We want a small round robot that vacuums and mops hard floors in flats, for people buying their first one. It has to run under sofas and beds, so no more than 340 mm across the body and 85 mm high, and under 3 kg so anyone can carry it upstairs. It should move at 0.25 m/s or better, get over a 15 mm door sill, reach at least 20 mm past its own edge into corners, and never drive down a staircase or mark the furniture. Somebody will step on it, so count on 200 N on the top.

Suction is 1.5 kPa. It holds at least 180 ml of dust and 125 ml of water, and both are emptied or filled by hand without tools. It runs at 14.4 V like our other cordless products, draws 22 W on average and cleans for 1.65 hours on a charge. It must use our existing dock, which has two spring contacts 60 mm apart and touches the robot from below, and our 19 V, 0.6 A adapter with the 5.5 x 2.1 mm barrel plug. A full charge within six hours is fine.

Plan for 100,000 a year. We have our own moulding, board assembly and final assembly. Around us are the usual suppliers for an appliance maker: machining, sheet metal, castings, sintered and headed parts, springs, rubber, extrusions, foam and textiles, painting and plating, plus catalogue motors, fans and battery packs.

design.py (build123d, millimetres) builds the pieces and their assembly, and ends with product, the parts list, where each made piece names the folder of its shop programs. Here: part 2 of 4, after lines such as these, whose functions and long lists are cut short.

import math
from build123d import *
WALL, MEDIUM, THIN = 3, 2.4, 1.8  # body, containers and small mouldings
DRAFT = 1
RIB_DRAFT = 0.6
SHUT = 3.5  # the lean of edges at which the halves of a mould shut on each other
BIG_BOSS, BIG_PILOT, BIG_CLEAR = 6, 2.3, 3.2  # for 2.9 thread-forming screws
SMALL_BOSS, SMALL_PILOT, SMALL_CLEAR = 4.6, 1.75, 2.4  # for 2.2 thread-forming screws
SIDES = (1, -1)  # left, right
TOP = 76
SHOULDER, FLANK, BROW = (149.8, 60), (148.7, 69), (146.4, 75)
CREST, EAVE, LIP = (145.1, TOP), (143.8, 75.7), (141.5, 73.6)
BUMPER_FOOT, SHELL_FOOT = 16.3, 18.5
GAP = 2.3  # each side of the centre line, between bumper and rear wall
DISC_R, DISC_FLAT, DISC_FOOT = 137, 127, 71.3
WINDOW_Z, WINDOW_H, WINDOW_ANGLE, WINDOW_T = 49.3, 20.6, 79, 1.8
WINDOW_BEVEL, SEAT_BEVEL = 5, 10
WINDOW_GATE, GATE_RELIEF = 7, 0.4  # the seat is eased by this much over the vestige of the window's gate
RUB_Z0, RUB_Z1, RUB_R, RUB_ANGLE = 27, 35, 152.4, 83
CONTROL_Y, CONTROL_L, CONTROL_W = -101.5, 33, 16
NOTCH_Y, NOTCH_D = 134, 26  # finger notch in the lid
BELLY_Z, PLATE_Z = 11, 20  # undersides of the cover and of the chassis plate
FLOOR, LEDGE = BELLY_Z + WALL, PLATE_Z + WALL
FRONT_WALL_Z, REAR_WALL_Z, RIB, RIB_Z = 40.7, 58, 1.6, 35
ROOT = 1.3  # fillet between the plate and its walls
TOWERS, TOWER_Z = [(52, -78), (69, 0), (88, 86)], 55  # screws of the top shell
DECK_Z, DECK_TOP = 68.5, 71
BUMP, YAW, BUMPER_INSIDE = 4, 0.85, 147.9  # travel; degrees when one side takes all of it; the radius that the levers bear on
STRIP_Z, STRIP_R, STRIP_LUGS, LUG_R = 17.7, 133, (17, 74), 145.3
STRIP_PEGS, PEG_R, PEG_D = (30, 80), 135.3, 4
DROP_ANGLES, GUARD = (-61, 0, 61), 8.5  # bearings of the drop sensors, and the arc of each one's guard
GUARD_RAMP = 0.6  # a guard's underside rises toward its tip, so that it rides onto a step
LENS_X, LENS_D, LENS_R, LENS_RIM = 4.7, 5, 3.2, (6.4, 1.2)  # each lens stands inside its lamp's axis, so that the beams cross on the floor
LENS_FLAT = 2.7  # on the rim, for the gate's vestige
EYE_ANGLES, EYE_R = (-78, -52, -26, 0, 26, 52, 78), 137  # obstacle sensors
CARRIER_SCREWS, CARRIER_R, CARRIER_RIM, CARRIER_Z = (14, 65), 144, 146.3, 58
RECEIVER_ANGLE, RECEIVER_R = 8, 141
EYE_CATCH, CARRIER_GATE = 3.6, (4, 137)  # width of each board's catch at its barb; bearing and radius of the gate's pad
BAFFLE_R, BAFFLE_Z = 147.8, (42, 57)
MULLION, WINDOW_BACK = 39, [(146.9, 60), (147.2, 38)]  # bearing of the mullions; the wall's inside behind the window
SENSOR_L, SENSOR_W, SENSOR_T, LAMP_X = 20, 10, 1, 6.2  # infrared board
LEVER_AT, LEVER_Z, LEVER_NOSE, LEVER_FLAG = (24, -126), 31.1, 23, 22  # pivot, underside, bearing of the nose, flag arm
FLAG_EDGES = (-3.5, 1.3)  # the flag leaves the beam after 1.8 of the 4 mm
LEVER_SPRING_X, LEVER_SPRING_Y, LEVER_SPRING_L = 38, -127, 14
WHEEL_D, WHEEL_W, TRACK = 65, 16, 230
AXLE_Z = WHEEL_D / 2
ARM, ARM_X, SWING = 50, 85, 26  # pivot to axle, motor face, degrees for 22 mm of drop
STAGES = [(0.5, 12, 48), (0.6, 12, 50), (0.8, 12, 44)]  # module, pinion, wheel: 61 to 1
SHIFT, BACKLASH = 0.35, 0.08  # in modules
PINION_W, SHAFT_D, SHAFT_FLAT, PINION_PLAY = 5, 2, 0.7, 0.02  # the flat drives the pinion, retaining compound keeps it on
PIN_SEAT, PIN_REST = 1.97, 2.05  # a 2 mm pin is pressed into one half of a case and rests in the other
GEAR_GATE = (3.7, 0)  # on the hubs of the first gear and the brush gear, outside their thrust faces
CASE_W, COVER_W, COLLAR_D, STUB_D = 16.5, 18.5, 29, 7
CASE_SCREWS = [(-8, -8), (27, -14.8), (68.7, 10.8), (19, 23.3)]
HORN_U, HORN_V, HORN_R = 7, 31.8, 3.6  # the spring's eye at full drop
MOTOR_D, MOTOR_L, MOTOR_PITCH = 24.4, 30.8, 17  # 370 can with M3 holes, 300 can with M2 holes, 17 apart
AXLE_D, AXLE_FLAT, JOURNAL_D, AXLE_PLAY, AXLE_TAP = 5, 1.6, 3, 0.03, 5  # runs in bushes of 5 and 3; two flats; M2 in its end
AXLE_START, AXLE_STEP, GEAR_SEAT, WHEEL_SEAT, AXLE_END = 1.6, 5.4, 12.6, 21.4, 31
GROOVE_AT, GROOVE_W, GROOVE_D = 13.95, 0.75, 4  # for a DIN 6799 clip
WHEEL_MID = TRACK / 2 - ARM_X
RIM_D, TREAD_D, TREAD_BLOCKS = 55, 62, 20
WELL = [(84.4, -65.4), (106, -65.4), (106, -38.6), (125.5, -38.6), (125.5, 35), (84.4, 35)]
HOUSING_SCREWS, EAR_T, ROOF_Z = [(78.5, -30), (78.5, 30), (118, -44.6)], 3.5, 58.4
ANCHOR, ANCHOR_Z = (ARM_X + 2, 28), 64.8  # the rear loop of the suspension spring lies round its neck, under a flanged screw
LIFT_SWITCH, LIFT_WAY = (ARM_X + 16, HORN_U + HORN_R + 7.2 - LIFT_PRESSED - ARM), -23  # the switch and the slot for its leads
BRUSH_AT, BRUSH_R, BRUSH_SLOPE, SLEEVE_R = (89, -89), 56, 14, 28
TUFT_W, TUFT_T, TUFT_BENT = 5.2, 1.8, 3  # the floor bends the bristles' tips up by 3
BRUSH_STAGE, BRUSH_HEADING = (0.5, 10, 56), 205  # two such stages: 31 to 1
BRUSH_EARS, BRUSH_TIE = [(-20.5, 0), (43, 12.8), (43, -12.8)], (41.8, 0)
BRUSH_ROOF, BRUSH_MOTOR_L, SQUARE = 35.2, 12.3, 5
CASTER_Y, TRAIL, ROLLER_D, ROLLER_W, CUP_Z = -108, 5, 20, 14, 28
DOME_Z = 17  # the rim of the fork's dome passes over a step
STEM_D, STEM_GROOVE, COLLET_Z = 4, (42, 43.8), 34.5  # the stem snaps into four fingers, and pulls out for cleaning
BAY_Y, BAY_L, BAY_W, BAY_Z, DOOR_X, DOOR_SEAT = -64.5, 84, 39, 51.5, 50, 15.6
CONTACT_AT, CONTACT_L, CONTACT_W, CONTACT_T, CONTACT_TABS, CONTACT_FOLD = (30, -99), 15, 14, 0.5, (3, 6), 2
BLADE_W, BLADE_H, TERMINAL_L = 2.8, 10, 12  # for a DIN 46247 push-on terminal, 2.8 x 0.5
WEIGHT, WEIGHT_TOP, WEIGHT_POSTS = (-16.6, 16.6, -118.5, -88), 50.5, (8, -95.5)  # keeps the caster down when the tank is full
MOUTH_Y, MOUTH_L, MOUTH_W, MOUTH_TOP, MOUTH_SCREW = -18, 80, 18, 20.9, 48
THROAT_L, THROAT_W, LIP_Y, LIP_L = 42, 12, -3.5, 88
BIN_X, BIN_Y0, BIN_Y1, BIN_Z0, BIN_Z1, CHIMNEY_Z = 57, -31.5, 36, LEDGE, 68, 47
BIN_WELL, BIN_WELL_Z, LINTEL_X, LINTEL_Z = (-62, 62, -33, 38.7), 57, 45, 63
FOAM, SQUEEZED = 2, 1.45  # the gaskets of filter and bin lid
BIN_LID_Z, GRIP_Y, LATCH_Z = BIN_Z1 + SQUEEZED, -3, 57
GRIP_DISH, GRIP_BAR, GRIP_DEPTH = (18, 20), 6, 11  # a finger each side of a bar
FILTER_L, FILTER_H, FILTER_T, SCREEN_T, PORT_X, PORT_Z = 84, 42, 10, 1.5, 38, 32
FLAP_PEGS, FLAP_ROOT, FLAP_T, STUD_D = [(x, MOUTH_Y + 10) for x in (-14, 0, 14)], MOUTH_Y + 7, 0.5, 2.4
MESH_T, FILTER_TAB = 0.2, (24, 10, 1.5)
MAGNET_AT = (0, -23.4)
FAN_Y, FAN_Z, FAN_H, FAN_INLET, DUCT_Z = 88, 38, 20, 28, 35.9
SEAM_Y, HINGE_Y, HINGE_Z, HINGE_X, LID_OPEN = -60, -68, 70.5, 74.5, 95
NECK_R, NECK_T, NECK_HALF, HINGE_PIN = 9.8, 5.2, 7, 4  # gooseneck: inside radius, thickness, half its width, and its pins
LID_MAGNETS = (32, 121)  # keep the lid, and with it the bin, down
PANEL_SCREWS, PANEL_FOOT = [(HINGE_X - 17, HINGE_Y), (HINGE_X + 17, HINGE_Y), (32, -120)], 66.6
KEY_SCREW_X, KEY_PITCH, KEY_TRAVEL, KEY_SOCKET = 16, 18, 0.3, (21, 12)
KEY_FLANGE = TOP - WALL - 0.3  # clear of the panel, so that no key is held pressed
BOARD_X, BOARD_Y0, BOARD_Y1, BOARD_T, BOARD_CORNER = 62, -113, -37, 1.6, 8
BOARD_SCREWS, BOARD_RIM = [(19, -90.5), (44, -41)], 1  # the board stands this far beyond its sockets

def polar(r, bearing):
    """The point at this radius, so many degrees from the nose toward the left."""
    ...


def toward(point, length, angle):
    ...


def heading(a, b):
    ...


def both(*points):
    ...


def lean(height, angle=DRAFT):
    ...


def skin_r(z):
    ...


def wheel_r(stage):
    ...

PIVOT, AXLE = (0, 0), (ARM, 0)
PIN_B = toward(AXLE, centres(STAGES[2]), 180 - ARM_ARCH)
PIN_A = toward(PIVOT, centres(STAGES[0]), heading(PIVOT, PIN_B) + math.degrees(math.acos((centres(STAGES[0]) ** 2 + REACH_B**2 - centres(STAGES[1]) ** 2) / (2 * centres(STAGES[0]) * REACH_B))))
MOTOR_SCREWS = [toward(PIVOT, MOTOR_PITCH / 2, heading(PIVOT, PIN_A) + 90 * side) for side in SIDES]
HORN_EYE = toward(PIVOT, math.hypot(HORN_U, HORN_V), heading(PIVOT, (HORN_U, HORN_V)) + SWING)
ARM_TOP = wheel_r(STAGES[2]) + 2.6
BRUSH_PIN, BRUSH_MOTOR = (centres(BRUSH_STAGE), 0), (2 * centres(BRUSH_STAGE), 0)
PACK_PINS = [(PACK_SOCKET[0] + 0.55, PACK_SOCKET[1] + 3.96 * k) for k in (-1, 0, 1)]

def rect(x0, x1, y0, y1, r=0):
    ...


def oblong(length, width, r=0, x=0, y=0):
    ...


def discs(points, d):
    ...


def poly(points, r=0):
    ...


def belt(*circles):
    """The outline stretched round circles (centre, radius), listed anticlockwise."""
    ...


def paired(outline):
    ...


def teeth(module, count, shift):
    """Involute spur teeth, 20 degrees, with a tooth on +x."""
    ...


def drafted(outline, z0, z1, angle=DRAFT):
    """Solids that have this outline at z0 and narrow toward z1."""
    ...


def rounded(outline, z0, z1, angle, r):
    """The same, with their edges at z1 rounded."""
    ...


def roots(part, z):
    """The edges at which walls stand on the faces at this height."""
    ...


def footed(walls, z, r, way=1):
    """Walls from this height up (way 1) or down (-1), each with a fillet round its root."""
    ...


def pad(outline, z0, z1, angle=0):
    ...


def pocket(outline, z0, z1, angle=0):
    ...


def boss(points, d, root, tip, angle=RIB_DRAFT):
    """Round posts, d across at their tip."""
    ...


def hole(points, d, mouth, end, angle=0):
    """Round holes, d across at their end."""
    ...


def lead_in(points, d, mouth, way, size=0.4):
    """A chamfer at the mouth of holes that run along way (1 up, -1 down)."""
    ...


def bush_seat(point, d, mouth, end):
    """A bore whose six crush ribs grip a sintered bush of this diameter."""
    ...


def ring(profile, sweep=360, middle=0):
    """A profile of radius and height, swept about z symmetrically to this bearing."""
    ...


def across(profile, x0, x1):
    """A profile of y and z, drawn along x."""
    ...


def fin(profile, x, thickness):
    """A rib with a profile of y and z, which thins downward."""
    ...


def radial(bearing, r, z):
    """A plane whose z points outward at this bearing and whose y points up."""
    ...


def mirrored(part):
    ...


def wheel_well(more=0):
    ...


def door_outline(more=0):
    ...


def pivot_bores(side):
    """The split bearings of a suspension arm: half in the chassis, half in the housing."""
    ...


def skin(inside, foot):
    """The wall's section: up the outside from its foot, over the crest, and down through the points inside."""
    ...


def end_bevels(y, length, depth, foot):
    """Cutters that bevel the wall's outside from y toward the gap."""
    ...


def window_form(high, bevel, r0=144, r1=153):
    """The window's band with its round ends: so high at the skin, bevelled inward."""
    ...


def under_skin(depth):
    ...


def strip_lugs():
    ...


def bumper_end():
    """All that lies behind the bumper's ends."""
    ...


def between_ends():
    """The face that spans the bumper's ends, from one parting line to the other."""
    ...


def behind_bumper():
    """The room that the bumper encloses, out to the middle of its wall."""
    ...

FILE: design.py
def make_bumper():
    foot = [(skin_r(RUB_Z0) - 0.15, BUMPER_FOOT), (skin_r(RUB_Z0), RUB_Z0)]
    hangers = both(*[polar(CARRIER_R, a) for a in CARRIER_SCREWS])
    with BuildPart() as bumper:
        inside = [(LIP[0], 72.9), (144.8, 72.4), (146, 68.6), (146.6, 64), *WINDOW_BACK, (BUMPER_INSIDE, RUB_Z1 + 1), (148.15, BUMPER_FOOT)]
        add(ring(skin(inside, foot), 190))
        rub = ring([(149, RUB_Z0), (RUB_R, RUB_Z0), (RUB_R - 0.2, RUB_Z1 - 0.8), (RUB_R - 1, RUB_Z1 - 0.2), (149, RUB_Z1 + 0.2)], 2 * RUB_ANGLE + 2)
        ramps = drafted(paired(poly([polar(153, RUB_ANGLE - 3), polar(160, RUB_ANGLE), polar(160, RUB_ANGLE + 3), polar(148, RUB_ANGLE + 3), polar(148.6, RUB_ANGLE + 1.8)])), RUB_Z0, RUB_Z1 + 1, -DRAFT)
        add(rub.cut(*ramps))
        add(bumper_end(), mode=Mode.SUBTRACT)
        add(end_bevels(-GAP - 2.6, 2.6, 1, foot), mode=Mode.SUBTRACT)
        for side in SIDES:  # chamfers inside the ends
            add(Solid.extrude(Pos(side, 1) * between_ends(), Vector(-4 * side, -4, 0)) & drafted(rect(0, side * 160, -10, 0), 0, TOP, 0)[0], mode=Mode.SUBTRACT)
        pocket(poly([(0, -150), (-0.6, -150.6), (0.6, -150.6)]), BUMPER_FOOT, RUB_Z0, DRAFT)  # seam on the centre line

        # seat of the window, and the openings behind it between two mullions
        add([part - under_skin(WINDOW_T + 0.1) for part in window_form(WINDOW_H + 0.4, SEAT_BEVEL)], mode=Mode.SUBTRACT)
        with Locations(radial(0, SHOULDER[0], WINDOW_Z + (WINDOW_H + 0.4) / 2 + GATE_RELIEF)):
            pocket(poly([*both((WINDOW_GATE / 2 + 1, 0)), *both((WINDOW_GATE / 2 + 4, -2))[::-1]]), 0.1, 0.2 - WINDOW_T, SEAT_BEVEL)
        mullions = drafted(paired(poly([polar(140, MULLION - 1.2), polar(155, MULLION - 1.2), polar(155, MULLION + 1.2), polar(140, MULLION + 1.2)])), RUB_Z1, DECK_Z, 0)
        add([solid for part in window_form(WINDOW_H - 4, SEAT_BEVEL) for solid in part.cut(*mullions).solids()], mode=Mode.SUBTRACT)

        # lugs for the retaining strip, hangers for the sensor carrier
        inner = behind_bumper()
        for angle in STRIP_LUGS:
            lug = belt((polar(LUG_R, angle), SMALL_BOSS / 2), (polar(LUG_R + 5, angle), SMALL_BOSS / 2))
            add([solid & inner for solid in drafted(paired(lug), STRIP_Z + 2, RUB_Z0, -RIB_DRAFT)])
        for angle in CARRIER_SCREWS:
            hanger = belt((polar(CARRIER_R, angle), SMALL_BOSS / 2), (polar(CARRIER_R + 5, angle), 1))
            add([solid & inner for solid in drafted(paired(hanger), CARRIER_Z + 2, 74, -RIB_DRAFT)])
        hole(strip_lugs(), SMALL_PILOT, STRIP_Z + 2, RUB_Z0)
        hole(hangers, SMALL_PILOT - 0.15, CARRIER_Z + 2, 71.5, RIB_DRAFT)
    return bumper.part


def make_window():
    with BuildPart() as window:
        add(window_form(WINDOW_H, WINDOW_BEVEL))
        add(under_skin(0), mode=Mode.INTERSECT)
        add(under_skin(WINDOW_T), mode=Mode.SUBTRACT)
    return window.part


def guard_windows():
    """The notches through which the foot of each guard is formed."""
    return [ring([(146.4, BUMPER_FOOT - 0.1), (149.6, BUMPER_FOOT - 0.1), (149.6, STRIP_Z + 2), (146.2, STRIP_Z + 2)], GUARD, angle) for angle in DROP_ANGLES]


def make_retaining_strip():
    with BuildPart() as strip:
        add(ring([(STRIP_R, STRIP_Z), (147.8, STRIP_Z), (147.8, STRIP_Z + 2), (STRIP_R, STRIP_Z + 2)], 2 * RUB_ANGLE))
        for angle in DROP_ANGLES:  # a guard stands outside the notch for each drop sensor
            sole = BUMPER_FOOT - 1.2
            guard = [(143.6, STRIP_Z), (143.8, sole), (146.4, sole), (149.6, sole + GUARD_RAMP), (149.6, BUMPER_FOOT - 0.1), (146.4, BUMPER_FOOT - 0.1), (146.4, STRIP_Z)]
            add(ring(guard, GUARD, angle))
            with Locations(Rot(0, 0, angle)):
                pocket(rect(-13, 13, -139.6, -120, 6), STRIP_Z, STRIP_Z + 2)
        add(guard_windows(), mode=Mode.SUBTRACT)
        pocket(paired(belt((BRUSH_AT, 9.3), (toward(BRUSH_AT, BUMP, -90), 9.3))), STRIP_Z, STRIP_Z + 2)  # clears the brush's bearing
        pegs = both(*[polar(PEG_R, a) for a in STRIP_PEGS])
        pad(discs(pegs, PEG_D), STRIP_Z + 2, LEDGE, DRAFT)
        hole(pegs, 1.5, STRIP_Z, LEDGE - 1.2, DRAFT)
        hole(strip_lugs(), SMALL_CLEAR, STRIP_Z, STRIP_Z + 2)
    return strip.part


def eye_catch_taper():
    """Between the flanks of a catch, which widens toward its root."""
    drop = 3
    return drafted(oblong(EYE_CATCH - 2 * lean(drop, 3), 8, y=-EYE_R), CARRIER_Z - SENSOR_W - drop, CARRIER_Z + 2, -3)[0]


def eye_hook_room():
    """The window in the carrier's roof through which a catch's barb is formed."""
    barb, top = CARRIER_Z - SENSOR_W - 0.1, CARRIER_Z + 2
    blade = [(-EYE_R - 0.9, barb), (-EYE_R + 0.1, barb), (-EYE_R + 0.1 + lean(top - barb, RIB_DRAFT), top), (-EYE_R - 0.9 - lean(top - barb, 3), top)]
    return across(blade, -EYE_CATCH, EYE_CATCH) & eye_catch_taper()


def make_sensor_carrier():
    foot, ride = CARRIER_Z - SENSOR_W, FRONT_WALL_Z + 0.2  # each baffle reaches the window, and rides on the chassis wall
    baffle = [(EYE_R + 2, CARRIER_Z), (CARRIER_RIM, CARRIER_Z), (CARRIER_RIM, BAFFLE_Z[1]), (BAFFLE_R, BAFFLE_Z[1]), (BAFFLE_R - 0.15, BAFFLE_Z[0]), (146, BAFFLE_Z[0]), (145.5, ride), (EYE_R + 2.2, ride)]
    with BuildPart() as carrier:
        add(ring([(135.3, CARRIER_Z), (CARRIER_RIM, CARRIER_Z), (CARRIER_RIM, CARRIER_Z + 2), (136.7, CARRIER_Z + 2), (136.6, CARRIER_Z + 5), (135.4, CARRIER_Z + 5)], 167))
        with Locations(*[Rot(0, 0, a) for a in EYE_ANGLES]):
            edge = SENSOR_L / 2 + 0.1
            guide = poly([(edge - 1, -EYE_R + 1.5), (edge + 1.5, -EYE_R + 1.5), (edge + 1.5, -EYE_R - 7), (edge, -EYE_R - 7), (edge, -EYE_R - 2.6), (edge - 1, -EYE_R - 2.6),
                          (edge - 1, -EYE_R - SENSOR_T - 0.1), (edge, -EYE_R - SENSOR_T - 0.1), (edge, -EYE_R + 0.1), (edge - 1, -EYE_R + 0.1)])
            pad(paired(guide), CARRIER_Z, foot, RIB_DRAFT)
            add(ring(baffle, 3) & drafted(rect(-THIN / 2, THIN / 2, -150, -EYE_R), CARRIER_Z, FRONT_WALL_Z, RIB_DRAFT)[0])
            catch = [(-EYE_R + 0.1, CARRIER_Z), (-EYE_R + 1.6, CARRIER_Z), (-EYE_R + 1.3, foot - 2.2), (-EYE_R + 0.4, foot - 2.2), (-EYE_R - 0.5, foot - 0.6), (-EYE_R - 0.5, foot - 0.1), (-EYE_R + 0.1, foot - 0.1)]
            add(across(catch, -EYE_CATCH, EYE_CATCH) & eye_catch_taper())
            add(eye_hook_room(), mode=Mode.SUBTRACT)
        with Locations(*[Rot(0, 0, side * RECEIVER_ANGLE) for side in SIDES]):
            pad(oblong(8.6, 6.6, 1, 0, -RECEIVER_R), CARRIER_Z, CARRIER_Z - 2.8)
            pocket(oblong(6.1, 4.1, 0, 0, -RECEIVER_R), CARRIER_Z, CARRIER_Z - 2.8)
        boss([polar(CARRIER_GATE[1], CARRIER_GATE[0])], 2.6, CARRIER_Z + 2, CARRIER_Z + 5, DRAFT)  # pad of the gate
        hole(both(*[polar(CARRIER_R, a) for a in CARRIER_SCREWS]), SMALL_CLEAR, CARRIER_Z, CARRIER_Z + 2)
    return carrier.part


def make_left_lever():
    nose = polar(BUMPER_INSIDE - 2.5, LEVER_NOSE)
    nose, seat = (nose[0] - LEVER_AT[0], nose[1] - LEVER_AT[1]), (LEVER_SPRING_X - LEVER_AT[0], LEVER_SPRING_Y - LEVER_AT[1])
    with BuildPart() as lever:
        with BuildSketch() as plan:
            add([belt(((0, 0), 1.8), (nose, 1.4)), discs([nose], 5), rect(-1.5, 1.5, 0, LEVER_FLAG), rect(FLAG_EDGES[0], 1.5, LEVER_FLAG - 1, LEVER_FLAG + 1)])
            add(rect(seat[0] - 3, seat[0] + 3, seat[1] - 2.4, seat[1]))
        pad(plan.sketch, 1.9, 0)
        pad(plan.sketch, 1.9, 3.8)
        pad(discs([(0, 0)], 9), 0, 1.9)
        pad(discs([(0, 0)], 9), 1.9, 5.9, DRAFT)
        pad(rect(*FLAG_EDGES, LEVER_FLAG - 1, LEVER_FLAG + 1), 3.8, 20, RIB_DRAFT)  # flag in the light gate
        with Locations(Plane((*seat, 1.9), z_dir=(0, 1, 0))):
            boss([(0, 0)], 3, 0, 2.5, 10)  # spring peg
        hole([(0, 0)], 5.65, 0, 5.9)
        lead_in([(0, 0)], 5.65, 0, 1, 0.3)
    return lever.part


def make_right_lever():
    return mirrored(make_left_lever())


def make_sensor_board():
    with BuildPart() as board:
        pad(oblong(SENSOR_L, SENSOR_W, 1), 0, SENSOR_T)
        hole([(0, 0)], SMALL_CLEAR, 0, SENSOR_T)
    return board.part


def make_drop_lens():
    (d, thick), r = LENS_RIM, LENS_D / 2
    with BuildPart() as lens:
        with BuildSketch() as section:
            with BuildLine():
                crown = (0, thick + LENS_R - math.sqrt(LENS_R**2 - r**2))
                Polyline(crown, (0, 0), (d / 2, 0), (d / 2, thick), (r, thick))
                RadiusArc((r, thick), crown, -LENS_R)
            make_face()
        add(ring(section.sketch))
        pocket(rect(LENS_FLAT, d, -d, d), 0, thick)
    return lens.part


# Panel, lid and control

def disc():
    with BuildSketch() as section:
        with BuildLine():
            Line((0, TOP), (DISC_FLAT, TOP))
            TangentArc((DISC_FLAT, TOP), (DISC_R - 2, TOP - 1), tangent=(1, 0))
            ThreePointArc((DISC_R - 2, TOP - 1), (DISC_R - 0.65, TOP - 1.8), (DISC_R - 0.1, TOP - 3.2))
            Polyline((DISC_R - 0.1, TOP - 3.2), (DISC_R, DISC_FOOT), (DISC_R - 2, DISC_FOOT), (DISC_R - 2.6, TOP - WALL - 0.7), (DISC_FLAT, TOP - WALL), (0, TOP - WALL), (0, TOP))
        make_face()
    return ring(section.sketch, middle=90)


def under_disc():
    """The room under the panel and the lid, out to the middle of their rim."""
    return ring([(0, DISC_FOOT), (DISC_R - 1, DISC_FOOT), (DISC_R - 2, TOP - WALL), (0, TOP - WALL)], middle=90)


def control_outline(more=0):
    with BuildSketch() as outline:
        SlotOverall(CONTROL_L + 2 * more, CONTROL_W + 2 * more, rotation=90)
    return outline.sketch


def make_panel():
    posts = [*both(*PANEL_SCREWS), *both((KEY_SCREW_X, CONTROL_Y))]
    with BuildPart() as panel:
        add(disc())
        add(across([(SEAM_Y - 0.2, DISC_FOOT - 1), (SEAM_Y - 0.3, TOP + 1), (150, TOP + 1), (150, DISC_FOOT - 1)], -150, 150), mode=Mode.SUBTRACT)
        boss(posts, SMALL_BOSS, TOP - WALL + 0.1, PANEL_FOOT)
        hole(posts, SMALL_PILOT, PANEL_FOOT, TOP - WALL)
        pad([oblong(1.4, 5, 0, x, HINGE_Y) for x, _ in both((HINGE_X - NECK_HALF - 2, 0), (HINGE_X + NECK_HALF + 2, 0))], TOP - WALL, HINGE_Z + HINGE_PIN / 2 + 0.15)  # hold the hinge pins down
        pad([*paired(rect(26, 27.4, -116, SEAM_Y - 4)), *paired(rect(PANEL_SCREWS[0][0] - 0.7, PANEL_SCREWS[0][0] + 0.7, -112, HINGE_Y - 1.6))], TOP - WALL, DECK_TOP + 0.1)
        with Locations((0, CONTROL_Y)):
            pocket(control_outline(0.2), TOP - WALL, TOP)
    return panel.part


def finger_notch():
    return drafted(discs([(0, NOTCH_Y)], NOTCH_D), DISC_FOOT, TOP, -2)


def make_lid():
    axis = [(HINGE_Y, HINGE_Z)]
    with BuildPart() as lid:
        add(disc())
        pocket(rect(-150, 150, -150, SEAM_Y + 0.3), DISC_FOOT - 1, TOP + 1)
        ribs = [*paired(rect(HINGE_X - 6, HINGE_X - 6 + RIB, -54, 100)), *paired(rect(HINGE_X + 6 - RIB, HINGE_X + 6, -54, -48)), *paired(oblong(RIB, 114, 0, 104, 9)), *paired(oblong(RIB, 62, 0, 24, 77)), oblong(224, RIB, y=-48), oblong(224, RIB, y=46), oblong(180, RIB, y=84)]
        pad(ribs, TOP - WALL, DECK_TOP + 0.3)
        pad(paired(oblong(RIB, 30, 0, 40, MOUTH_Y + 8)), TOP - WALL, BIN_LID_Z + MEDIUM + 0.1)  # hold the bin on its gasket
        boss(both(LID_MAGNETS), 8.6, TOP - WALL + 0.1, DECK_TOP)  # feet
        hole(both(LID_MAGNETS), 6.1, DECK_TOP, DECK_TOP + 2.1)
        add(finger_notch(), mode=Mode.SUBTRACT)

        # goosenecks, which swing round the panel's edge
        with BuildSketch() as neck:
            with Locations(*axis):
                Circle(NECK_R + NECK_T)
                Circle(NECK_R, mode=Mode.SUBTRACT)
            add(rect(HINGE_Y, 0, 0, TOP - 1), mode=Mode.INTERSECT)
            add([rect(HINGE_Y + NECK_R + 0.5, HINGE_Y + NECK_R + NECK_T, HINGE_Z, TOP - 1), rect(HINGE_Y + 1.8 - NECK_T, HINGE_Y + 1.8, HINGE_Z - NECK_R - NECK_T, HINGE_Z + 1.8, 1.8)])
        add([across(neck.sketch, side * (HINGE_X - NECK_HALF), side * (HINGE_X + NECK_HALF)) for side in SIDES])
        with BuildSketch() as sweep:
            with Locations(*axis):
                Circle(NECK_R)
            add(rect(HINGE_Y + 4, 0, 0, 100), mode=Mode.INTERSECT)
        add(across(sweep.sketch, -150, 150), mode=Mode.SUBTRACT)
        add([across(discs(axis, HINGE_PIN), side * (HINGE_X - NECK_HALF - 3.4), side * (HINGE_X + NECK_HALF + 3.4)) for side in SIDES])
    return lid.part


def make_control():
    stems = [(0, side * KEY_PITCH / 2) for side in SIDES]
    with BuildPart() as control:
        pad(control_outline(), KEY_FLANGE, TOP + 0.1, DRAFT)
        chamfer(control.edges().group_by(Axis.Z)[-1], 0.3)
        pad(control_outline(1.5), KEY_FLANGE - 1.2, KEY_FLANGE)
        pocket(control_outline(-1.5), KEY_FLANGE - 1.2, TOP - 1.4, DRAFT)
        boss(stems, 2.6, TOP - 1.4, PANEL_FOOT + 4.3)
    return control.part


def make_key_board():
    with BuildPart() as board:
        pad(oblong(2 * (KEY_SOCKET[0] + BOARD_RIM), 37, 1, y=3), 0, BOARD_T)
        hole(both((KEY_SCREW_X, 0)), SMALL_CLEAR, 0, BOARD_T)
    return board.part


def main_board_corners(inset=0):
    x, y = BOARD_X + BOARD_RIM - inset, BOARD_Y0 - BOARD_RIM + inset
    left = [(x - BOARD_CORNER, y), (x, y + BOARD_CORNER), (x, BOARD_Y1 - inset)]
    return [*left, *[(-x, y) for x, y in left[::-1]]]


def make_main_board():
    with BuildPart() as board:
        pad(poly(main_board_corners()), 0, BOARD_T)
        hole(both(*BOARD_SCREWS), SMALL_CLEAR, 0, BOARD_T)
        hole(both(TOWERS[0]), BIG_BOSS + 1, 0, BOARD_T)
        hole(PACK_PINS, 1.7, 0, BOARD_T)
    return board.part


# Wheel module

def arm_outline(more):
    """Round the gears' tips, with this much added."""
    return belt((PIVOT, COLLAR_D / 2 - 2.6 + more), (AXLE, wheel_r(STAGES[2]) + more), (PIN_B, wheel_r(STAGES[1]) + more), (PIN_A, wheel_r(STAGES[0]) + more))


def horn(top):
    """A lug that stands upright at full drop."""
    return belt(((HORN_U, 16), HORN_R), ((HORN_U, top), HORN_R)).rotate(Axis.Z, SWING)


def make_left_gear_case():
    with BuildPart() as case:
        pad(arm_outline(2.6), 0, CASE_W, RIB_DRAFT)
        pad(horn(HORN_V), 0, 4, RIB_DRAFT)
        add(rounded(arm_outline(0.8), CASE_W, 2, RIB_DRAFT, THIN / 2), mode=Mode.SUBTRACT)
        boss(CASE_SCREWS, SMALL_BOSS, 0, CASE_W)
        hole(CASE_SCREWS, SMALL_PILOT - 0.05, CASE_W, CASE_W - 5.5, RIB_DRAFT)
        hole(CASE_SCREWS[1:], 2.2, 0, CASE_W - 7.5, DRAFT)
        pad(discs([PIVOT], COLLAR_D), 0, -5, RIB_DRAFT)  # pivot collar round the motor
        add(rounded(discs([PIVOT], MOTOR_D + 0.5), -5, 0, RIB_DRAFT, THIN / 2), mode=Mode.SUBTRACT)
        hole([PIVOT], 6.5, 0, 2)
        hole(MOTOR_SCREWS, 3.3, 0, 2)
        boss([PIN_A, PIN_B], 5, 2, 4.3)
        hole([PIN_A, PIN_B], PIN_SEAT, 4.3, 1.2)
        lead_in([PIN_A, PIN_B], PIN_SEAT, 4.3, -1, 0.3)
        boss([AXLE], 9.6, 2, 5.2)
        bush_seat(AXLE, 6, 5.2, 1.2)  # 3 x 6 x 4
        hole([HORN_EYE], 2.6, 0, 4, DRAFT)
    return case.part


def make_left_gear_cover():
    with BuildPart() as cover:
        with BuildSketch() as lip:
            add(arm_outline(0.65))
            add([arm_outline(-0.45), discs(CASE_SCREWS, SMALL_BOSS + 0.8)], mode=Mode.SUBTRACT)
        pad([arm_outline(2.4), discs(CASE_SCREWS, SMALL_BOSS + 0.4), horn(HORN_V - 1)], CASE_W, COVER_W)  # the finger presses the lift switch
        pad(lip.sketch, CASE_W, CASE_W - 1.2)
        hole(CASE_SCREWS, SMALL_CLEAR, CASE_W, COVER_W)
        boss([PIN_A, PIN_B], 5, CASE_W, 15.5)
        hole([PIN_A, PIN_B], PIN_REST, 15.5, 17.4)
        lead_in([PIN_A, PIN_B], PIN_REST, 15.5, 1, 0.3)
        boss([AXLE], 12.4, CASE_W, 15)
        boss([AXLE], 12.4, COVER_W, 21)
        bush_seat(AXLE, 9, 15, 20)  # 5 x 9 x 5
        hole([AXLE], AXLE_D + 1, 20, 21)
        boss([PIVOT], 10, COVER_W, 20.6)
        pad(discs([PIVOT], STUB_D), 20.6, 24, RIB_DRAFT)
        hole([PIVOT], 3.8, CASE_W, 22.4, DRAFT)
    return cover.part


def make_right_gear_case():
    return mirrored(make_left_gear_case())


def make_right_gear_cover():
    return mirrored(make_left_gear_cover())


def d_section(more):
    with BuildSketch() as section:
        Circle(SHAFT_D / 2 + more)
        add(rect(SHAFT_FLAT + more, SHAFT_D, -SHAFT_D, SHAFT_D), mode=Mode.SUBTRACT)
    return section.sketch


def pinion(stage):
    with BuildPart() as gear:
        extrude(teeth(stage[0], stage[1], SHIFT), PINION_W, dir=(0, 0, 1))
        pocket(d_section(PINION_PLAY), 0, PINION_W)
        lead_in([(0, 0)], 2 * SHAFT_FLAT, PINION_W, -1, 0.6)
    return gear.part


def make_wheel_pinion():
    return pinion(STAGES[0])


def gear_wheel(stage, z0, z1, hub):
    """A toothed rim with a web in its middle, round a hub of this diameter."""
    pad(teeth(stage[0], stage[2], -SHIFT), z0, z1)
    recess = discs([(0, 0)], stage[0] * (stage[2] - 9)) - discs([(0, 0)], hub)
    depth = (z1 - z0 - 1.6) / 2
    add([*drafted(recess, z0, z0 + depth, 5), *drafted(recess, z1, z1 - depth, 5)], mode=Mode.SUBTRACT)


def make_first_gear():
    with BuildPart() as gear:
        gear_wheel(STAGES[0], 5.5, 9, 9.4)
        pad(teeth(*STAGES[1][:2], SHIFT), 9, 15.3)
        boss([(0, 0)], 5, 5.5, 4.5)
        pad(belt(((0, 0), 1.2), (GEAR_GATE, 0.8)), 4.5, 5.5, -RIB_DRAFT)  # carries the gate out beyond the case's thrust boss
        hole([(0, 0)], 2.2, 4.5, 15.3)
    return gear.part

def make_second_gear():
    with BuildPart() as gear:
        gear_wheel(STAGES[1], 11, 14.8, 12.4)
        pad(teeth(*STAGES[2][:2], SHIFT), 4.5, 11)
        pocket(discs([(0, 0)], 13) - discs([(0, 0)], 5), 14.8, 13.7)
        boss([(0, 0)], 5, 14.8, 15.3)
        hole([(0, 0)], 2.2, 4.5, 15.3)
    return gear.part


def flatted(more):
    with BuildSketch() as section:
        Circle(AXLE_D / 2 + more)
        Rectangle(2 * (AXLE_FLAT + more), 2 * AXLE_D, mode=Mode.INTERSECT)
    return section.sketch


def make_axle_gear():
    with BuildPart() as gear:
        gear_wheel(STAGES[2], AXLE_STEP, 10.5, 9)
        boss([(0, 0)], 8.6, 10.5, GEAR_SEAT)
        pocket(flatted(0.03), AXLE_STEP, GEAR_SEAT)
    return gear.part


def axle_profile():
    """Radius and length of the axle, from its journal to the wheel's end."""
    r, journal = (AXLE_D - AXLE_PLAY) / 2, (JOURNAL_D - AXLE_PLAY) / 2
    return [(journal - 0.3, AXLE_START), (journal, AXLE_START + 0.3), (journal, AXLE_STEP), (r - 0.3, AXLE_STEP), (r, AXLE_STEP + 0.3), (r, AXLE_END - 0.3), (r - 0.3, AXLE_END)]


def make_axle():
    flats = paired(rect(AXLE_FLAT, AXLE_D, -AXLE_D, AXLE_D))
    with BuildPart() as axle:
        add(ring([(0, AXLE_START), *axle_profile(), (0, AXLE_END)]))
        pocket(flats, AXLE_STEP, GEAR_SEAT)
        pocket(flats, WHEEL_SEAT, AXLE_END)
        pocket(discs([(0, 0)], AXLE_D + 1) - discs([(0, 0)], GROOVE_D), GROOVE_AT, GROOVE_AT + GROOVE_W)
        hole([(0, 0)], 2, AXLE_END, AXLE_END - AXLE_TAP)  # M2
        hole([(0, 0)], 1.6, AXLE_END, AXLE_END - AXLE_TAP - 2)
    return axle.part


def make_wheel():
    r, half = RIM_D / 2, WHEEL_W / 2
    inner, end, skirt = WHEEL_SEAT - WHEEL_MID, AXLE_END - WHEEL_MID, COVER_W + 0.7 - WHEEL_MID
    with BuildPart() as wheel:
        side = [(r, half), (r - 1.8, half), (r - 2, 1)]
        add(ring([(r + 1, 0.8), (r + 0.15, 0.8), *side, (4.6, 1), (4.5, end + 2), (0, end + 2), (0, inner), (4.4, inner), (4.6, -1), *[(x, -z) for x, z in side[::-1]], (r + 0.15, -0.8), (r + 1, -0.8)]))
        add(ring([(6.9, -1), (8.6, -1), (8.4, skirt), (7.1, skirt)]))  # labyrinth over the bush's boss
        add(ring([(6.9, 1), (8.6, 1), (8.4, half - 1.5), (7.1, half - 1.5)]))
        fillet(roots(wheel.part, 1) + roots(wheel.part, -1), 1)
        with PolarLocations(0, 10):
            pad(rect(7.6, r - 1, -0.65, 0.65), 1, half - 2.5, RIB_DRAFT)
            pad(rect(7.6, r - 1, -0.65, 0.65), -1, 2.5 - half, RIB_DRAFT)
        pocket(flatted(0.03), inner, end)
        lead_in([(0, 0)], AXLE_D - 0.6, inner, 1, 0.7)
        hole([(0, 0)], 2.3, end, end + 2)
    return wheel.part


def make_tyre():
    r, half = RIM_D / 2, WHEEL_W / 2
    with BuildPart() as tyre:
        add(ring([(r, half), (TREAD_D / 2 - 0.2, half), (TREAD_D / 2, 0), (TREAD_D / 2 - 0.2, -half), (r, -half), (r + 0.15, -0.8), (r + 1, -0.8), (r + 1, 0.8), (r + 0.15, 0.8)]))
        for side in SIDES:  # two staggered rows of blocks
            with PolarLocations(0, TREAD_BLOCKS, start_angle=90 * (1 + side) / TREAD_BLOCKS):
                pad(rect(TREAD_D / 2 - 1, WHEEL_D / 2 + 1, -3.2, 3.2), 0, side * half, 2)
        add(ring([(0, -half), (WHEEL_D / 2 - 0.4, -half), (WHEEL_D / 2, 0), (WHEEL_D / 2 - 0.4, half), (0, half)], middle=4.5), mode=Mode.INTERSECT)
    return tyre.part


def housing_room():
    """Its corners under the roof are rounded, but square where the horn and the upper screw boss of the arm pass."""
    beside_arm = drafted(rect(WELL[0][0] - 1, ARM_X + 2, -ARM - 12.5, LIFT_WAY), AXLE_Z, ROOF_Z, 0)[0]
    return [rounded(wheel_well(), AXLE_Z, ROOF_Z, RIB_DRAFT, MEDIUM / 2)[0] + (drafted(wheel_well(), AXLE_Z, ROOF_Z, RIB_DRAFT)[0] & beside_arm)]


def make_left_wheel_housing():
    x0, x1, roof = WELL[1][0] - 1, WELL[3][0] - 0.4, ROOF_Z + MEDIUM
    arch = lambda more: Solid.revolve(Pos(0, 0, AXLE_Z) * poly([(x0 - more - 0.9, 20), (x1 + more + 0.4, 20), (x1 + more - 0.2, 33.8 + more), (x0 - more, 33.8 + more)], THIN / 2 + more).face(), 180, Axis((0, 0, AXLE_Z), (1, 0, 0)))
    above = lambda z: drafted(rect(x0 - 5, x1 + 5, -40, 40), z, DECK_Z, 0)[0]
    with BuildPart() as housing:
        pad(wheel_well(MEDIUM), AXLE_Z, roof, RIB_DRAFT)
        with Locations(*[Location((*point, AXLE_Z), way) for point, way in zip(HOUSING_SCREWS, (-90, -90, 0))]):  # ears, each between two gussets
            pad(rect(-4.9, 4.9, -3.6, 5, 1), 0, EAR_T, RIB_DRAFT)
            gusset = across([(-2.4, EAR_T), (4.6, EAR_T), (4.6, EAR_T + 12), (3.4, EAR_T + 12)], -5, 5)
            add([cheek & gusset for cheek in drafted(paired(rect(3.1, 4.8, -3, 5)), EAR_T, EAR_T + 12, RIB_DRAFT)])
        add(arch(THIN) & above(roof - 1))
        add([*housing_room(), arch(0) & above(ROOF_Z - 1)], mode=Mode.SUBTRACT)
        add(pivot_bores(1), mode=Mode.SUBTRACT)
        add(ring([(134, AXLE_Z), (138, AXLE_Z), (138, roof), (132.2, roof)], 12, 73), mode=Mode.SUBTRACT)  # room for the sensor carrier as the bumper swings
        hole(HOUSING_SCREWS, BIG_CLEAR, AXLE_Z, AXLE_Z + EAR_T)
        stop = drafted(rect(WELL[0][0] - 0.5, ARM_X + 8, -1, 1), AXLE_Z + ARM_TOP, ROOF_Z, -RIB_DRAFT)[0]  # the arm rests against it
        add(stop - across(Pos(-ARM, AXLE_Z) * arm_outline(2.6), ARM_X - 2, ARM_X + 10))
        slots = [(ARM_X - 0.35, ARM_X + 4.5), (ARM_X + CASE_W - 0.6, ARM_X + COVER_W + 0.6)]  # the horn's slot ends in the lower stop
        pocket([rect(a, b, -ARM - 12.5, HORN_U + HORN_R - ARM) for a, b in slots], ROOF_Z, roof)
        pocket(rect(WELL[0][0] - 4, ARM_X + 14, LIFT_WAY - 2, LIFT_WAY + 2), ROOF_Z - 0.5, roof)  # the switch's leads pass under the spring
        boss([ANCHOR], BIG_BOSS, roof, ANCHOR_Z - 1.2)
        boss([ANCHOR], SMALL_BOSS - 0.2, ANCHOR_Z - 1.2, ANCHOR_Z)
        pad(belt((ANCHOR, SMALL_BOSS / 2), (toward(ANCHOR, 2.1, 180), SMALL_BOSS / 2)), ROOF_Z - 3.8, ROOF_Z, -RIB_DRAFT)
        hole([ANCHOR], SMALL_PILOT - 0.1, ANCHOR_Z, ROOF_Z - 2.4, RIB_DRAFT)
        pad(discs([(LIFT_SWITCH[0] + side * 3.25, LIFT_SWITCH[1]) for side in SIDES], 1.9), roof, roof + 5)
    return housing.part


def make_right_wheel_housing():
    return mirrored(make_left_wheel_housing())


def coil(outer, wire, length):
    with BuildPart() as spring:
        pad(discs([(0, 0)], outer) - discs([(0, 0)], outer - 2 * wire), 0, length)
    return spring.part


SPRING_FROM = (ANCHOR[0], HORN_EYE[0] - ARM + 5.6, AXLE_Z + HORN_EYE[1])
SPRING_TO = (ANCHOR[0], ANCHOR[1] - BIG_BOSS / 2 - 1, AXLE_Z + HORN_EYE[1])
SUSPENSION_SPRING, LEVER_SPRING = (6, 0.7, SPRING_TO[1] - SPRING_FROM[1]), (5, 0.4, LEVER_SPRING_L)  # outside, wire, and the fitted length of the coil without its loops


def make_suspension_spring():
    return coil(*SUSPENSION_SPRING)


def make_lever_spring():
    return coil(*LEVER_SPRING)


# Side brush and its drive

def brush_lobes(more):
    """Round the two gears, and round the motor's screws."""
    r = wheel_r(BRUSH_STAGE) + more
    return belt(((0, 0), r), (BRUSH_PIN, r)), discs([BRUSH_MOTOR], 2 * (r - 4))


def brush_outline(more):
    with BuildSketch() as outline:
        add(brush_lobes(more))
    return outline.sketch


def make_brush_case():
    rim, top = LEDGE + THIN, BRUSH_ROOF + THIN
    with BuildPart() as case:
        pad(brush_outline(2.4), BRUSH_ROOF, rim, RIB_DRAFT)
        pad([brush_outline(2.4), *[belt((ear, 3.6), (toward(ear, 6, heading(ear, BRUSH_MOTOR)), 4.5)) for ear in BRUSH_EARS]], BRUSH_ROOF, top)
        for lobe, r in zip(brush_lobes(0.7), (THIN / 2, 0.4)):  # the heads of the motor's screws leave room for less
            add(rounded(lobe, rim, BRUSH_ROOF, RIB_DRAFT, r), mode=Mode.SUBTRACT)
        hole(BRUSH_EARS, BIG_CLEAR, BRUSH_ROOF, top)
        hole([BRUSH_MOTOR], 6.1, BRUSH_ROOF, top)
        hole([(BRUSH_MOTOR[0], side * MOTOR_PITCH / 2) for side in SIDES], 2.3, BRUSH_ROOF, top)
        boss([BRUSH_TIE], SMALL_BOSS, BRUSH_ROOF, rim)
        hole([BRUSH_TIE], SMALL_PILOT, rim, rim + 6)
        hole([BRUSH_TIE], 2, top, rim + 7.5, DRAFT)
        boss([BRUSH_PIN], 5, BRUSH_ROOF, 34)
        hole([BRUSH_PIN], PIN_REST, 34, 36.1)
        lead_in([BRUSH_PIN], PIN_REST, 34, 1, 0.3)
    return case.part


def make_brush_cover():
    rim = LEDGE + THIN
    with BuildPart() as cover:
        with BuildSketch() as lip:
            add(brush_outline(0.55))
            add([brush_outline(-0.55), discs([BRUSH_TIE], SMALL_BOSS + 0.8)], mode=Mode.SUBTRACT)
        pad(brush_outline(2.3), LEDGE, rim)
        pad(lip.sketch, rim, rim + 1.2)
        hole([BRUSH_TIE], SMALL_CLEAR, LEDGE, rim)
        boss([(0, 0)], 15.5, LEDGE, 15)
        boss([(0, 0)], 15.5, rim, 26.6)
        bush_seat((0, 0), 12, 26.6, 16.6)  # 8 x 12 x 10
        hole([(0, 0)], 9, 15, 16.6)
        boss([BRUSH_PIN], 5, rim, 26.8)
        hole([BRUSH_PIN], PIN_SEAT, 26.8, 24)
        lead_in([BRUSH_PIN], PIN_SEAT, 26.8, -1, 0.3)
    return cover.part


def make_brush_pinion():
    return pinion(BRUSH_STAGE)


def make_brush_gear():
    with BuildPart() as gear:
        gear_wheel(BRUSH_STAGE, 31.1, 33.8, 9.4)
        pad(teeth(*BRUSH_STAGE[:2], SHIFT), 27, 31.1)
        hole([(0, 0)], 2.2, 27, 33.8)
    return gear.part


def make_brush_spindle():
    with BuildPart() as spindle:
        gear_wheel(BRUSH_STAGE, 27.1, 30.6, 10)
        boss([(0, 0)], 10, 27.1, 26.7, 0)
        pad(discs([(0, 0)], 7.9), 26.7, 14, RIB_DRAFT)
        pad(oblong(SQUARE, SQUARE, 0.5), 14, 9, RIB_DRAFT)
        hole([(0, 0)], 4, 30.6, 16.5, DRAFT)
        hole([(0, 0)], SMALL_PILOT, 9, 15)
    return spindle.part


def make_brush_hub():
    with BuildPart() as hub:
        pad(discs([(0, 0)], 10.6), 10.5, 14, DRAFT)
        pad(discs([(0, 0)], 10.6), 9, 7)
        pad(discs([(0, 0)], 17), 9, 10.5)
        with PolarLocations(7.4, 3, start_angle=60):
            pocket(rect(-0.9, 2, -1.5, 1.5), 9, 10.5)  # keys the soft arms
        pocket(oblong(SQUARE + 0.05, SQUARE + 0.05, 0.3), 9, 14, -RIB_DRAFT)
        hole([(0, 0)], SMALL_CLEAR, 7, 9)
    return hub.part


def tuft_height(r):
    """The middle of a tuft that hangs free."""
    return TUFT_T / 2 - TUFT_BENT + lean(BRUSH_R - r, BRUSH_SLOPE)


def tuft_places():
    """The mouth of each sleeve, with x pointing outward and down the arm."""
    return [Rot(0, 0, 120 * k) * Pos(SLEEVE_R, 0, tuft_height(SLEEVE_R)) * Rot(0, BRUSH_SLOPE, 0) for k in range(3)]


def bristles(bent):
    """A tuft, with its tip bent up so far."""
    slope = math.radians(BRUSH_SLOPE)
    tip = ((BRUSH_R - SLEEVE_R) / math.cos(slope) - bent * math.sin(slope), 0, bent * math.cos(slope))
    with BuildPart() as tuft:
        with BuildLine() as path:
            Line((-9, 0, 0), (0, 0, 0))
            TangentArc((0, 0, 0), tip, tangent=(1, 0, 0)) if bent else Line((0, 0, 0), tip)
        with BuildSketch(Plane.YZ.offset(-9)) as section:
            Rectangle(TUFT_W, TUFT_T)
            chamfer(section.vertices(), 0.4)
        sweep(path=path.line)
    return tuft.part


def make_tuft():
    return bristles(TUFT_BENT)


def make_brush_arms():
    hub, tuft = make_brush_hub(), bristles(0)
    with BuildPart() as arms:
        add(ring([(5.28, 7), (10.6, 7), (11, 9), (10.8, 12.5), (10, 13.5), (5.2, 13.5)]))
        with Locations(*tuft_places()):
            pad(rect(8 - SLEEVE_R, 0, -3.4, 3.4), -1.65, 1.65)
        add([hub, *[place * tuft for place in tuft_places()]], mode=Mode.SUBTRACT)
    return arms.part


def make_felt_washer():
    with BuildPart() as washer:
        pad(discs([(0, 0)], 14) - discs([(0, 0)], 7.8), 0, 1)
    return washer.part


# Caster

def make_caster_fork():
    axle = (TRAIL, ROLLER_D / 2)
    with BuildPart() as fork:
        add(ring([(0, 22), (12, 22), (14.2, 19.5), (14.3, DOME_Z), (16.2, DOME_Z), (16.1, 20.3), (12.9, 24), (4, 24), (3.9, CUP_Z), (0, CUP_Z)]))
        cheek = belt((axle, 3.8), ((TRAIL - 0.5, 22), 8))
        for side in SIDES:
            blade = drafted(rect(side * (ROLLER_W / 2 + 0.3), side * (ROLLER_W / 2 + 2.9), -12, 14), 23, 5, RIB_DRAFT)[0]
            add(across(cheek, -12, 12) & blade & ring([(0, 0), (15.4, 0), (15.4, 20), (12.4, 23), (0, 23)]))
        add(across(discs([axle], 2.95), -12, 12), mode=Mode.SUBTRACT)
        hole([(0, 0)], STEM_D + 0.2, 22, CUP_Z)
        lead_in([(0, 0)], STEM_D + 0.2, 22, 1, 0.3)
    return fork.part


def make_caster_roller():
    r, half = ROLLER_D / 2, ROLLER_W / 2
    with BuildPart() as roller:
        with BuildSketch() as section:
            with BuildLine():
                ThreePointArc((r - 1.5, -half + 0.3), (r, 0), (r - 1.5, half - 0.3))
                end = [(r - 1.5, half - 0.3), (r - 2.7, half - 0.3), (r - 2.9, 1), (3.4, 1), (3.2, half), (1.9, half), (1.6, half - 0.3)]
                Polyline(*end, *[(x, -z) for x, z in end[::-1]])
            make_face()
        add(ring(section.sketch))
    return roller.part


def stem_profile(groove):
    """Radius and height of the caster's stem, with or without its groove."""
    r, (z0, z1), end = STEM_D / 2, STEM_GROOVE, STEM_GROOVE[1] + 2
    cut = [(r, z0), (r - 0.4, z0), (r - 0.4, z1), (r, z1)] if groove else []
    return [(0, 20.4), (3, 20.4), (3.25, 20.65), (3.25, 21.8), (r + 0.2, 21.8), (r, 22), *cut, (r, end - 0.8), (r - 0.5, end), (0, end)]


def make_caster_stem():
    with BuildPart() as stem:
        add(ring(stem_profile(True)))
    return stem.part


# Battery door, charging plates and nose weight

def make_battery_door():
    ears = both((DOOR_X, BAY_Y))
    with BuildPart() as door:
        pad(door_outline(), BELLY_Z, BELLY_Z + 2)
        boss(ears, 9.4, BELLY_Z + 2, DOOR_SEAT)
        hole(ears, 6.2, BELLY_Z, 13.8)
        hole(ears, BIG_CLEAR, 13.8, DOOR_SEAT)
        pad([oblong(1.3, BAY_W - 2, 0, x, BAY_Y) for x in (-24, -8, 8, 24)], BELLY_Z + 2, BELLY_Z + 2.5)
    return door.part


def make_battery_pad():
    with BuildPart() as cushion:
        pad(oblong(56, 30, 2), 0, 1.5)
    return cushion.part


def tab_height():
    """A tab before it is folded."""
    return WALL - CONTACT_T + math.pi / 2 * 1.5 * CONTACT_T + CONTACT_FOLD


def charging_plate(folded):
    """A plate whose four tabs pass through the floor and are then folded over it; the blade between the rear ones stays upright."""
    t, r, y, over, upright = CONTACT_T, CONTACT_T, CONTACT_W / 2, CONTACT_FOLD, tab_height()
    channel = lambda top: rect(-y, y, -t, top + t, r + t) - rect(t - y, y - t, 0, top, r)
    tabs = channel(WALL) - rect(r + t + over - y, y - r - t - over, 1, WALL + 1) if folded else channel(2 * upright) & rect(-y, y, -t, upright)
    with BuildPart() as plate:
        pad(oblong(CONTACT_L, CONTACT_W - 2 * (r + t), 1), -t, 0)
        add([across(tabs, side * CONTACT_TABS[0], side * CONTACT_TABS[1]) for side in SIDES])
        add(across(channel(2 * BLADE_H) & rect(0, y, -t, BLADE_H), -BLADE_W / 2, BLADE_W / 2))
    return plate.part


def make_charging_plate():
    return charging_plate(True)


def weight_outline():
    x0, x1, y0, y1 = WEIGHT
    return poly([(x0, y0), (x1, y0), (x1, y1 - 9), (x1 - 3, y1), (x0 + 3, y1), (x0, y1 - 9)], 2)


def weight_holes():
    return [discs([(0, CASTER_Y)], 10.4), discs(both(WEIGHT_POSTS), 6.1)]


def make_nose_weight():
    with BuildPart() as weight:
        pad(weight_outline(), CUP_Z + WALL, WEIGHT_TOP)
        pocket(weight_holes(), CUP_Z + WALL, WEIGHT_TOP)
    return weight.part


# Air path: mouth, bin, duct

def make_mouth():
    z, screws = BELLY_Z - 2, both((MOUTH_SCREW, 0))
    section = lambda length, width, r, height: Pos(0, 0, height) * oblong(length, width, r).face()
    with BuildPart() as mouth:
        pad(rect(-MOUTH_SCREW - 5, MOUTH_SCREW + 5, -MOUTH_W / 2 - 5, LIP_Y - MOUTH_Y + 4.5, 4), z, BELLY_Z)
        pad(oblong(MOUTH_L + 3.8, MOUTH_W + 3.8, 4.9), z, 4, DRAFT)
        loft([section(MOUTH_L + 3.8, MOUTH_W + 3.8, 4.9, BELLY_Z), section(THROAT_L + 12, MOUTH_W + 3, 4.9, MOUTH_TOP)], ruled=True)
        fillet(roots(mouth.part, z), 1)
        fillet(mouth.faces().filter_by(Axis.Z).filter_by_position(Axis.Z, BELLY_Z - 0.01, BELLY_Z + 0.01)[0].inner_wires()[0].edges(), 0.8)
        y = -MOUTH_W / 2  # ramps run under the front wall, and ride over a step
        ramp = [(y - 15, BELLY_Z), (y - 15, BELLY_Z - 0.8), (y - 2, 3.7), (y - 0.3, 3.7), (y - 0.3, BELLY_Z)]
        add([fin(ramp, x, THIN) for x in (-35, -12, 12, 35)])
        pocket(oblong(MOUTH_L, MOUTH_W, 3), z + 0.6, 4, -DRAFT)
        loft([section(MOUTH_L, MOUTH_W, 3, z + 0.6), section(THROAT_L + 9, MOUTH_W - 0.6, 3, MOUTH_TOP - THIN)], ruled=True, mode=Mode.SUBTRACT)
        pocket(oblong(THROAT_L, THROAT_W, 3), MOUTH_TOP - THIN, MOUTH_TOP)
        pocket(oblong(LIP_L + 0.3, 1.3, 0, y=LIP_Y - MOUTH_Y), z, BELLY_Z)
        pocket(oblong(LIP_L + 0.3, 4.3, 0, y=LIP_Y - MOUTH_Y), BELLY_Z - 1, BELLY_Z)
        hole(screws, BIG_CLEAR, z, BELLY_Z)
    return mouth.part


def lip_section():
    """A tee of y and z, whose head is clamped between mouth and cover."""
    half = [(2, BELLY_Z), (2, BELLY_Z - 1), (0.55, BELLY_Z - 1), (0.4, 0.5)]
    return [*half, *[(-y, z) for y, z in half[::-1]]]


def make_mouth_lip():
    with BuildPart() as lip:
        add(across(lip_section(), -LIP_L / 2, LIP_L / 2))
    return lip.part


def make_throat_gasket():
    with BuildPart() as gasket:
        pad(oblong(THROAT_L + 11, THROAT_W + 8.6, 4) - oblong(THROAT_L, THROAT_W, 3), 0, 3)
    return gasket.part


def bin_outline(more=0):
    return rect(-BIN_X - more, BIN_X + more, BIN_Y0 - more, BIN_Y1 + more, 5 + more)


def bin_back(inward, z):
    """A plane parallel to the bin's leaning back wall, with z pointing out of it and y up."""
    return Plane((0, BIN_Y1 - inward - lean(BIN_Z1 - z), z), x_dir=(-1, 0, 0), z_dir=(0, 1, -lean(1)))


def screen_front(z):
    """The y of the screen's front face, ahead of the filter and its squeezed gasket."""
    return bin_back(MEDIUM + SQUEEZED + FILTER_T + SCREEN_T, z).origin.Y


def bin_tub(staked):
    floor, back = BIN_Z0 + MEDIUM, BIN_Y1 - MEDIUM
    chimney = lambda more: rect(-THROAT_L / 2 - more, THROAT_L / 2 + more, MOUTH_Y - THROAT_W / 2 - more, MOUTH_Y + THROAT_W / 2 + more, 3 + more)
    with BuildPart() as tub:
        add(rounded(bin_outline(), BIN_Z1, BIN_Z0, DRAFT, MEDIUM))
        pad([oblong(2 * BIN_X + 3, RIB, y=GRIP_Y + y) for y in (-4.5, 0, 4.5)], BIN_Z1, LATCH_Z, RIB_DRAFT)  # the lid's latches catch under these
        pocket(bin_outline(-MEDIUM), BIN_Z1, floor, DRAFT)

        # chimney, with three posts that carry the flap
        pad(chimney(2.2), floor, CHIMNEY_Z, RIB_DRAFT)
        fillet(roots(tub.part, floor), 1)
        pad([rect(x - 2.2, x + 2.2, y - 2.6, y + 2.4) for x, y in FLAP_PEGS], CHIMNEY_Z, floor, -RIB_DRAFT)
        hole(FLAP_PEGS, 2, BIN_Z0, CHIMNEY_Z - 2, 0.5)
        head, high = 4.6, 1
        pad(discs(FLAP_PEGS, STUD_D), CHIMNEY_Z, CHIMNEY_Z + FLAP_T + high * (1 if staked else (head / STUD_D) ** 2), 0 if staked else RIB_DRAFT)
        if staked:
            pad(discs(FLAP_PEGS, head), CHIMNEY_Z + FLAP_T, CHIMNEY_Z + FLAP_T + high)
        pocket(chimney(0), BIN_Z0, CHIMNEY_Z, RIB_DRAFT)

        # guides of the screen and filter, and the outlet behind them
        x, y = FILTER_L / 2 + 0.15, screen_front(floor) - 0.05
        guide = poly([(x, back + 1), (x, y), (x - 3, y), (x - 3, y - 2.2), (x + 2.2, y - 2.2), (x + 2.2, back - 1.6), (x + 4.8, back + 1)])
        pad(paired(guide), floor, BIN_Z1 - 4, RIB_DRAFT)
        add([solid & drafted(rect(-BIN_X, BIN_X, y, back), floor, BIN_Z1, 0)[0] for solid in footed(drafted(paired(rect(x, x + 2.2, 0, BIN_Y1)), floor, floor + 2, RIB_DRAFT), floor, 0.9)])
        with Locations(bin_back(0, (PORT_Z + BIN_WELL_Z) / 2)):
            pocket(oblong(2 * PORT_X, BIN_WELL_Z - PORT_Z, 3), -MEDIUM - 0.2, 0.2, -3)
    return tub.part


def make_bin():
    return bin_tub(True)


def latch(profile, side):
    """A profile of x and z between the flanks of a latch, which widens toward its root."""
    blade = Solid.extrude(Pos(0, GRIP_Y - 9) * (Plane.XZ * poly([(side * x, z) for x, z in profile]).face()), Vector(0, 18, 0))
    return blade & drafted(oblong(2 * BIN_X + 10, 10.8, y=GRIP_Y), LATCH_Z - 9, BIN_LID_Z + MEDIUM, -3)[0]


def latch_windows():
    """The windows in the bin's lid through which the latches' barbs are formed."""
    barb, top = LATCH_Z - 0.05, BIN_LID_Z + MEDIUM
    blade = [(BIN_X + 0.7, barb), (BIN_X + 1.7, barb), (BIN_X + 1.7 + lean(top - barb, RIB_DRAFT), top), (BIN_X + 0.7 - lean(top - barb, 3), top)]
    return [latch(blade, side) for side in SIDES]


def make_bin_lid():
    top, catch, y = BIN_LID_Z + MEDIUM, LATCH_Z - 0.05, screen_front(BIN_LID_Z)
    dishes = lambda more: paired(oblong(GRIP_DISH[0] + 2 * more, GRIP_DISH[1] + 2 * more, 5 + more, (GRIP_BAR + GRIP_DISH[0]) / 2, GRIP_Y))
    with BuildPart() as lid:
        pad([bin_outline(), oblong(2 * BIN_X + 6.4, 18, 0, y=GRIP_Y)], BIN_LID_Z, top)

        # a tapered lip leads the lid in; it is left out behind the filter, which flat ribs keep down
        lip = bin_outline(-MEDIUM - 0.15) - bin_outline(-MEDIUM - 2.15) - rect(-FILTER_L / 2 - 4, FILTER_L / 2 + 4, 0, BIN_Y1)
        pad(lip, BIN_LID_Z, BIN_Z1 - 0.4)
        pad(lip, BIN_Z1 - 0.4, BIN_Z1 - 3, 14)
        pad([rect(x - RIB / 2, x + RIB / 2, y - 1, y + FILTER_T) for x in (-34, -20, 20, 34)], BIN_LID_Z, BIN_Z1 - 0.3)

        pad(dishes(1.6), BIN_LID_Z, top - GRIP_DEPTH - 1.6, RIB_DRAFT)
        pocket(dishes(0), top, top - GRIP_DEPTH, RIB_DRAFT)
        hook = [(BIN_X + 1.7, BIN_LID_Z), (BIN_X + 3.2, BIN_LID_Z), (BIN_X + 3, catch - 8), (BIN_X + 1.9, catch - 8), (BIN_X + 1.8, catch - 3),
                (BIN_X + 0.8, catch - 0.6), (BIN_X + 0.8, catch), (BIN_X + 1.7, catch)]
        add([latch(hook, side) for side in SIDES])  # latches, with a tail for the fingertip
        add(latch_windows(), mode=Mode.SUBTRACT)
        boss([MAGNET_AT], 8.8, BIN_LID_Z, top - 6.5)
        pad(discs([MAGNET_AT], 8.8), top - 6.5, top - 7.5, 45)
        hole([MAGNET_AT], 6.1, top, top - 6, RIB_DRAFT)
    return lid.part


def make_bin_gasket():
    with BuildPart() as gasket:
        pad(bin_outline() - bin_outline(-MEDIUM), 0, FOAM)
    return gasket.part


def filter_frame():
    return oblong(FILTER_L, FILTER_H, 1) - oblong(FILTER_L - 6, FILTER_H - 8)


def make_filter_gasket():
    with BuildPart() as gasket:
        pad(filter_frame() & oblong(FILTER_L - 1, FILTER_H - 2), 0, FOAM)  # it ends short of the fillets in the bin
    return gasket.part


def make_flap():
    with BuildPart() as flap:
        pad(rect(-THROAT_L / 2 - 2, THROAT_L / 2 + 2, MOUTH_Y - THROAT_W / 2 - 2, MOUTH_Y + 15, 2), CHIMNEY_Z, CHIMNEY_Z + FLAP_T)
        hole(FLAP_PEGS, STUD_D + 0.2, CHIMNEY_Z, CHIMNEY_Z + FLAP_T)
    return flap.part


def make_mesh():
    with BuildPart() as mesh:
        pad(oblong(FILTER_L - 2, FILTER_H - 2), SCREEN_T - MESH_T, SCREEN_T)
    return mesh.part


def make_screen():
    mesh, half = make_mesh(), FILTER_H / 2
    with BuildPart() as screen:
        pad(oblong(FILTER_L, FILTER_H, 1), 0, SCREEN_T)
        with BuildSketch():
            with GridLocations(20, 0, 4, 1):
                RectangleRounded(18, FILTER_H - 8, 1)
        extrude(amount=SCREEN_T, mode=Mode.SUBTRACT)
        runner = [(1 - half, 0.2), (1 - half, 0), (half - 1, -lean(FILTER_H - 2, DRAFT + RIB_DRAFT)), (half - 1, 0.2)]  # wedges the filter onto its gasket in the bin's guides
        add([across(runner, side * (FILTER_L / 2 - 2.4), side * (FILTER_L / 2 - 0.6)) for side in SIDES])
        add(mesh, mode=Mode.SUBTRACT)
    return screen.part


def make_outlet_gasket():
    with BuildPart() as gasket:
        pad(oblong(2 * PORT_X + 8, BIN_WELL_Z - PORT_Z + 7, 6) - oblong(2 * PORT_X + 1, BIN_WELL_Z - PORT_Z, 3), 0, 4)
    return gasket.part


def duct_front():
    """All that lies ahead of the bin well's leaning back and the fillet at its root."""
    y = lambda z: BIN_WELL[3] + MEDIUM + 0.05 + lean(BIN_WELL_Z - z, RIB_DRAFT)
    return across([(0, PLATE_Z), (y(LEDGE) + ROOT + WALL, PLATE_Z), (y(LEDGE + ROOT), LEDGE + ROOT), (y(BIN_WELL_Z), BIN_WELL_Z), (0, BIN_WELL_Z)], -90, 90)


def duct_flanks():
    """Between the edges of the duct's front flanges, which widen downward from the lintel."""
    return drafted(rect(-LINTEL_X, LINTEL_X, 0, FAN_Y), BIN_WELL_Z, PLATE_Z, -SHUT)[0]
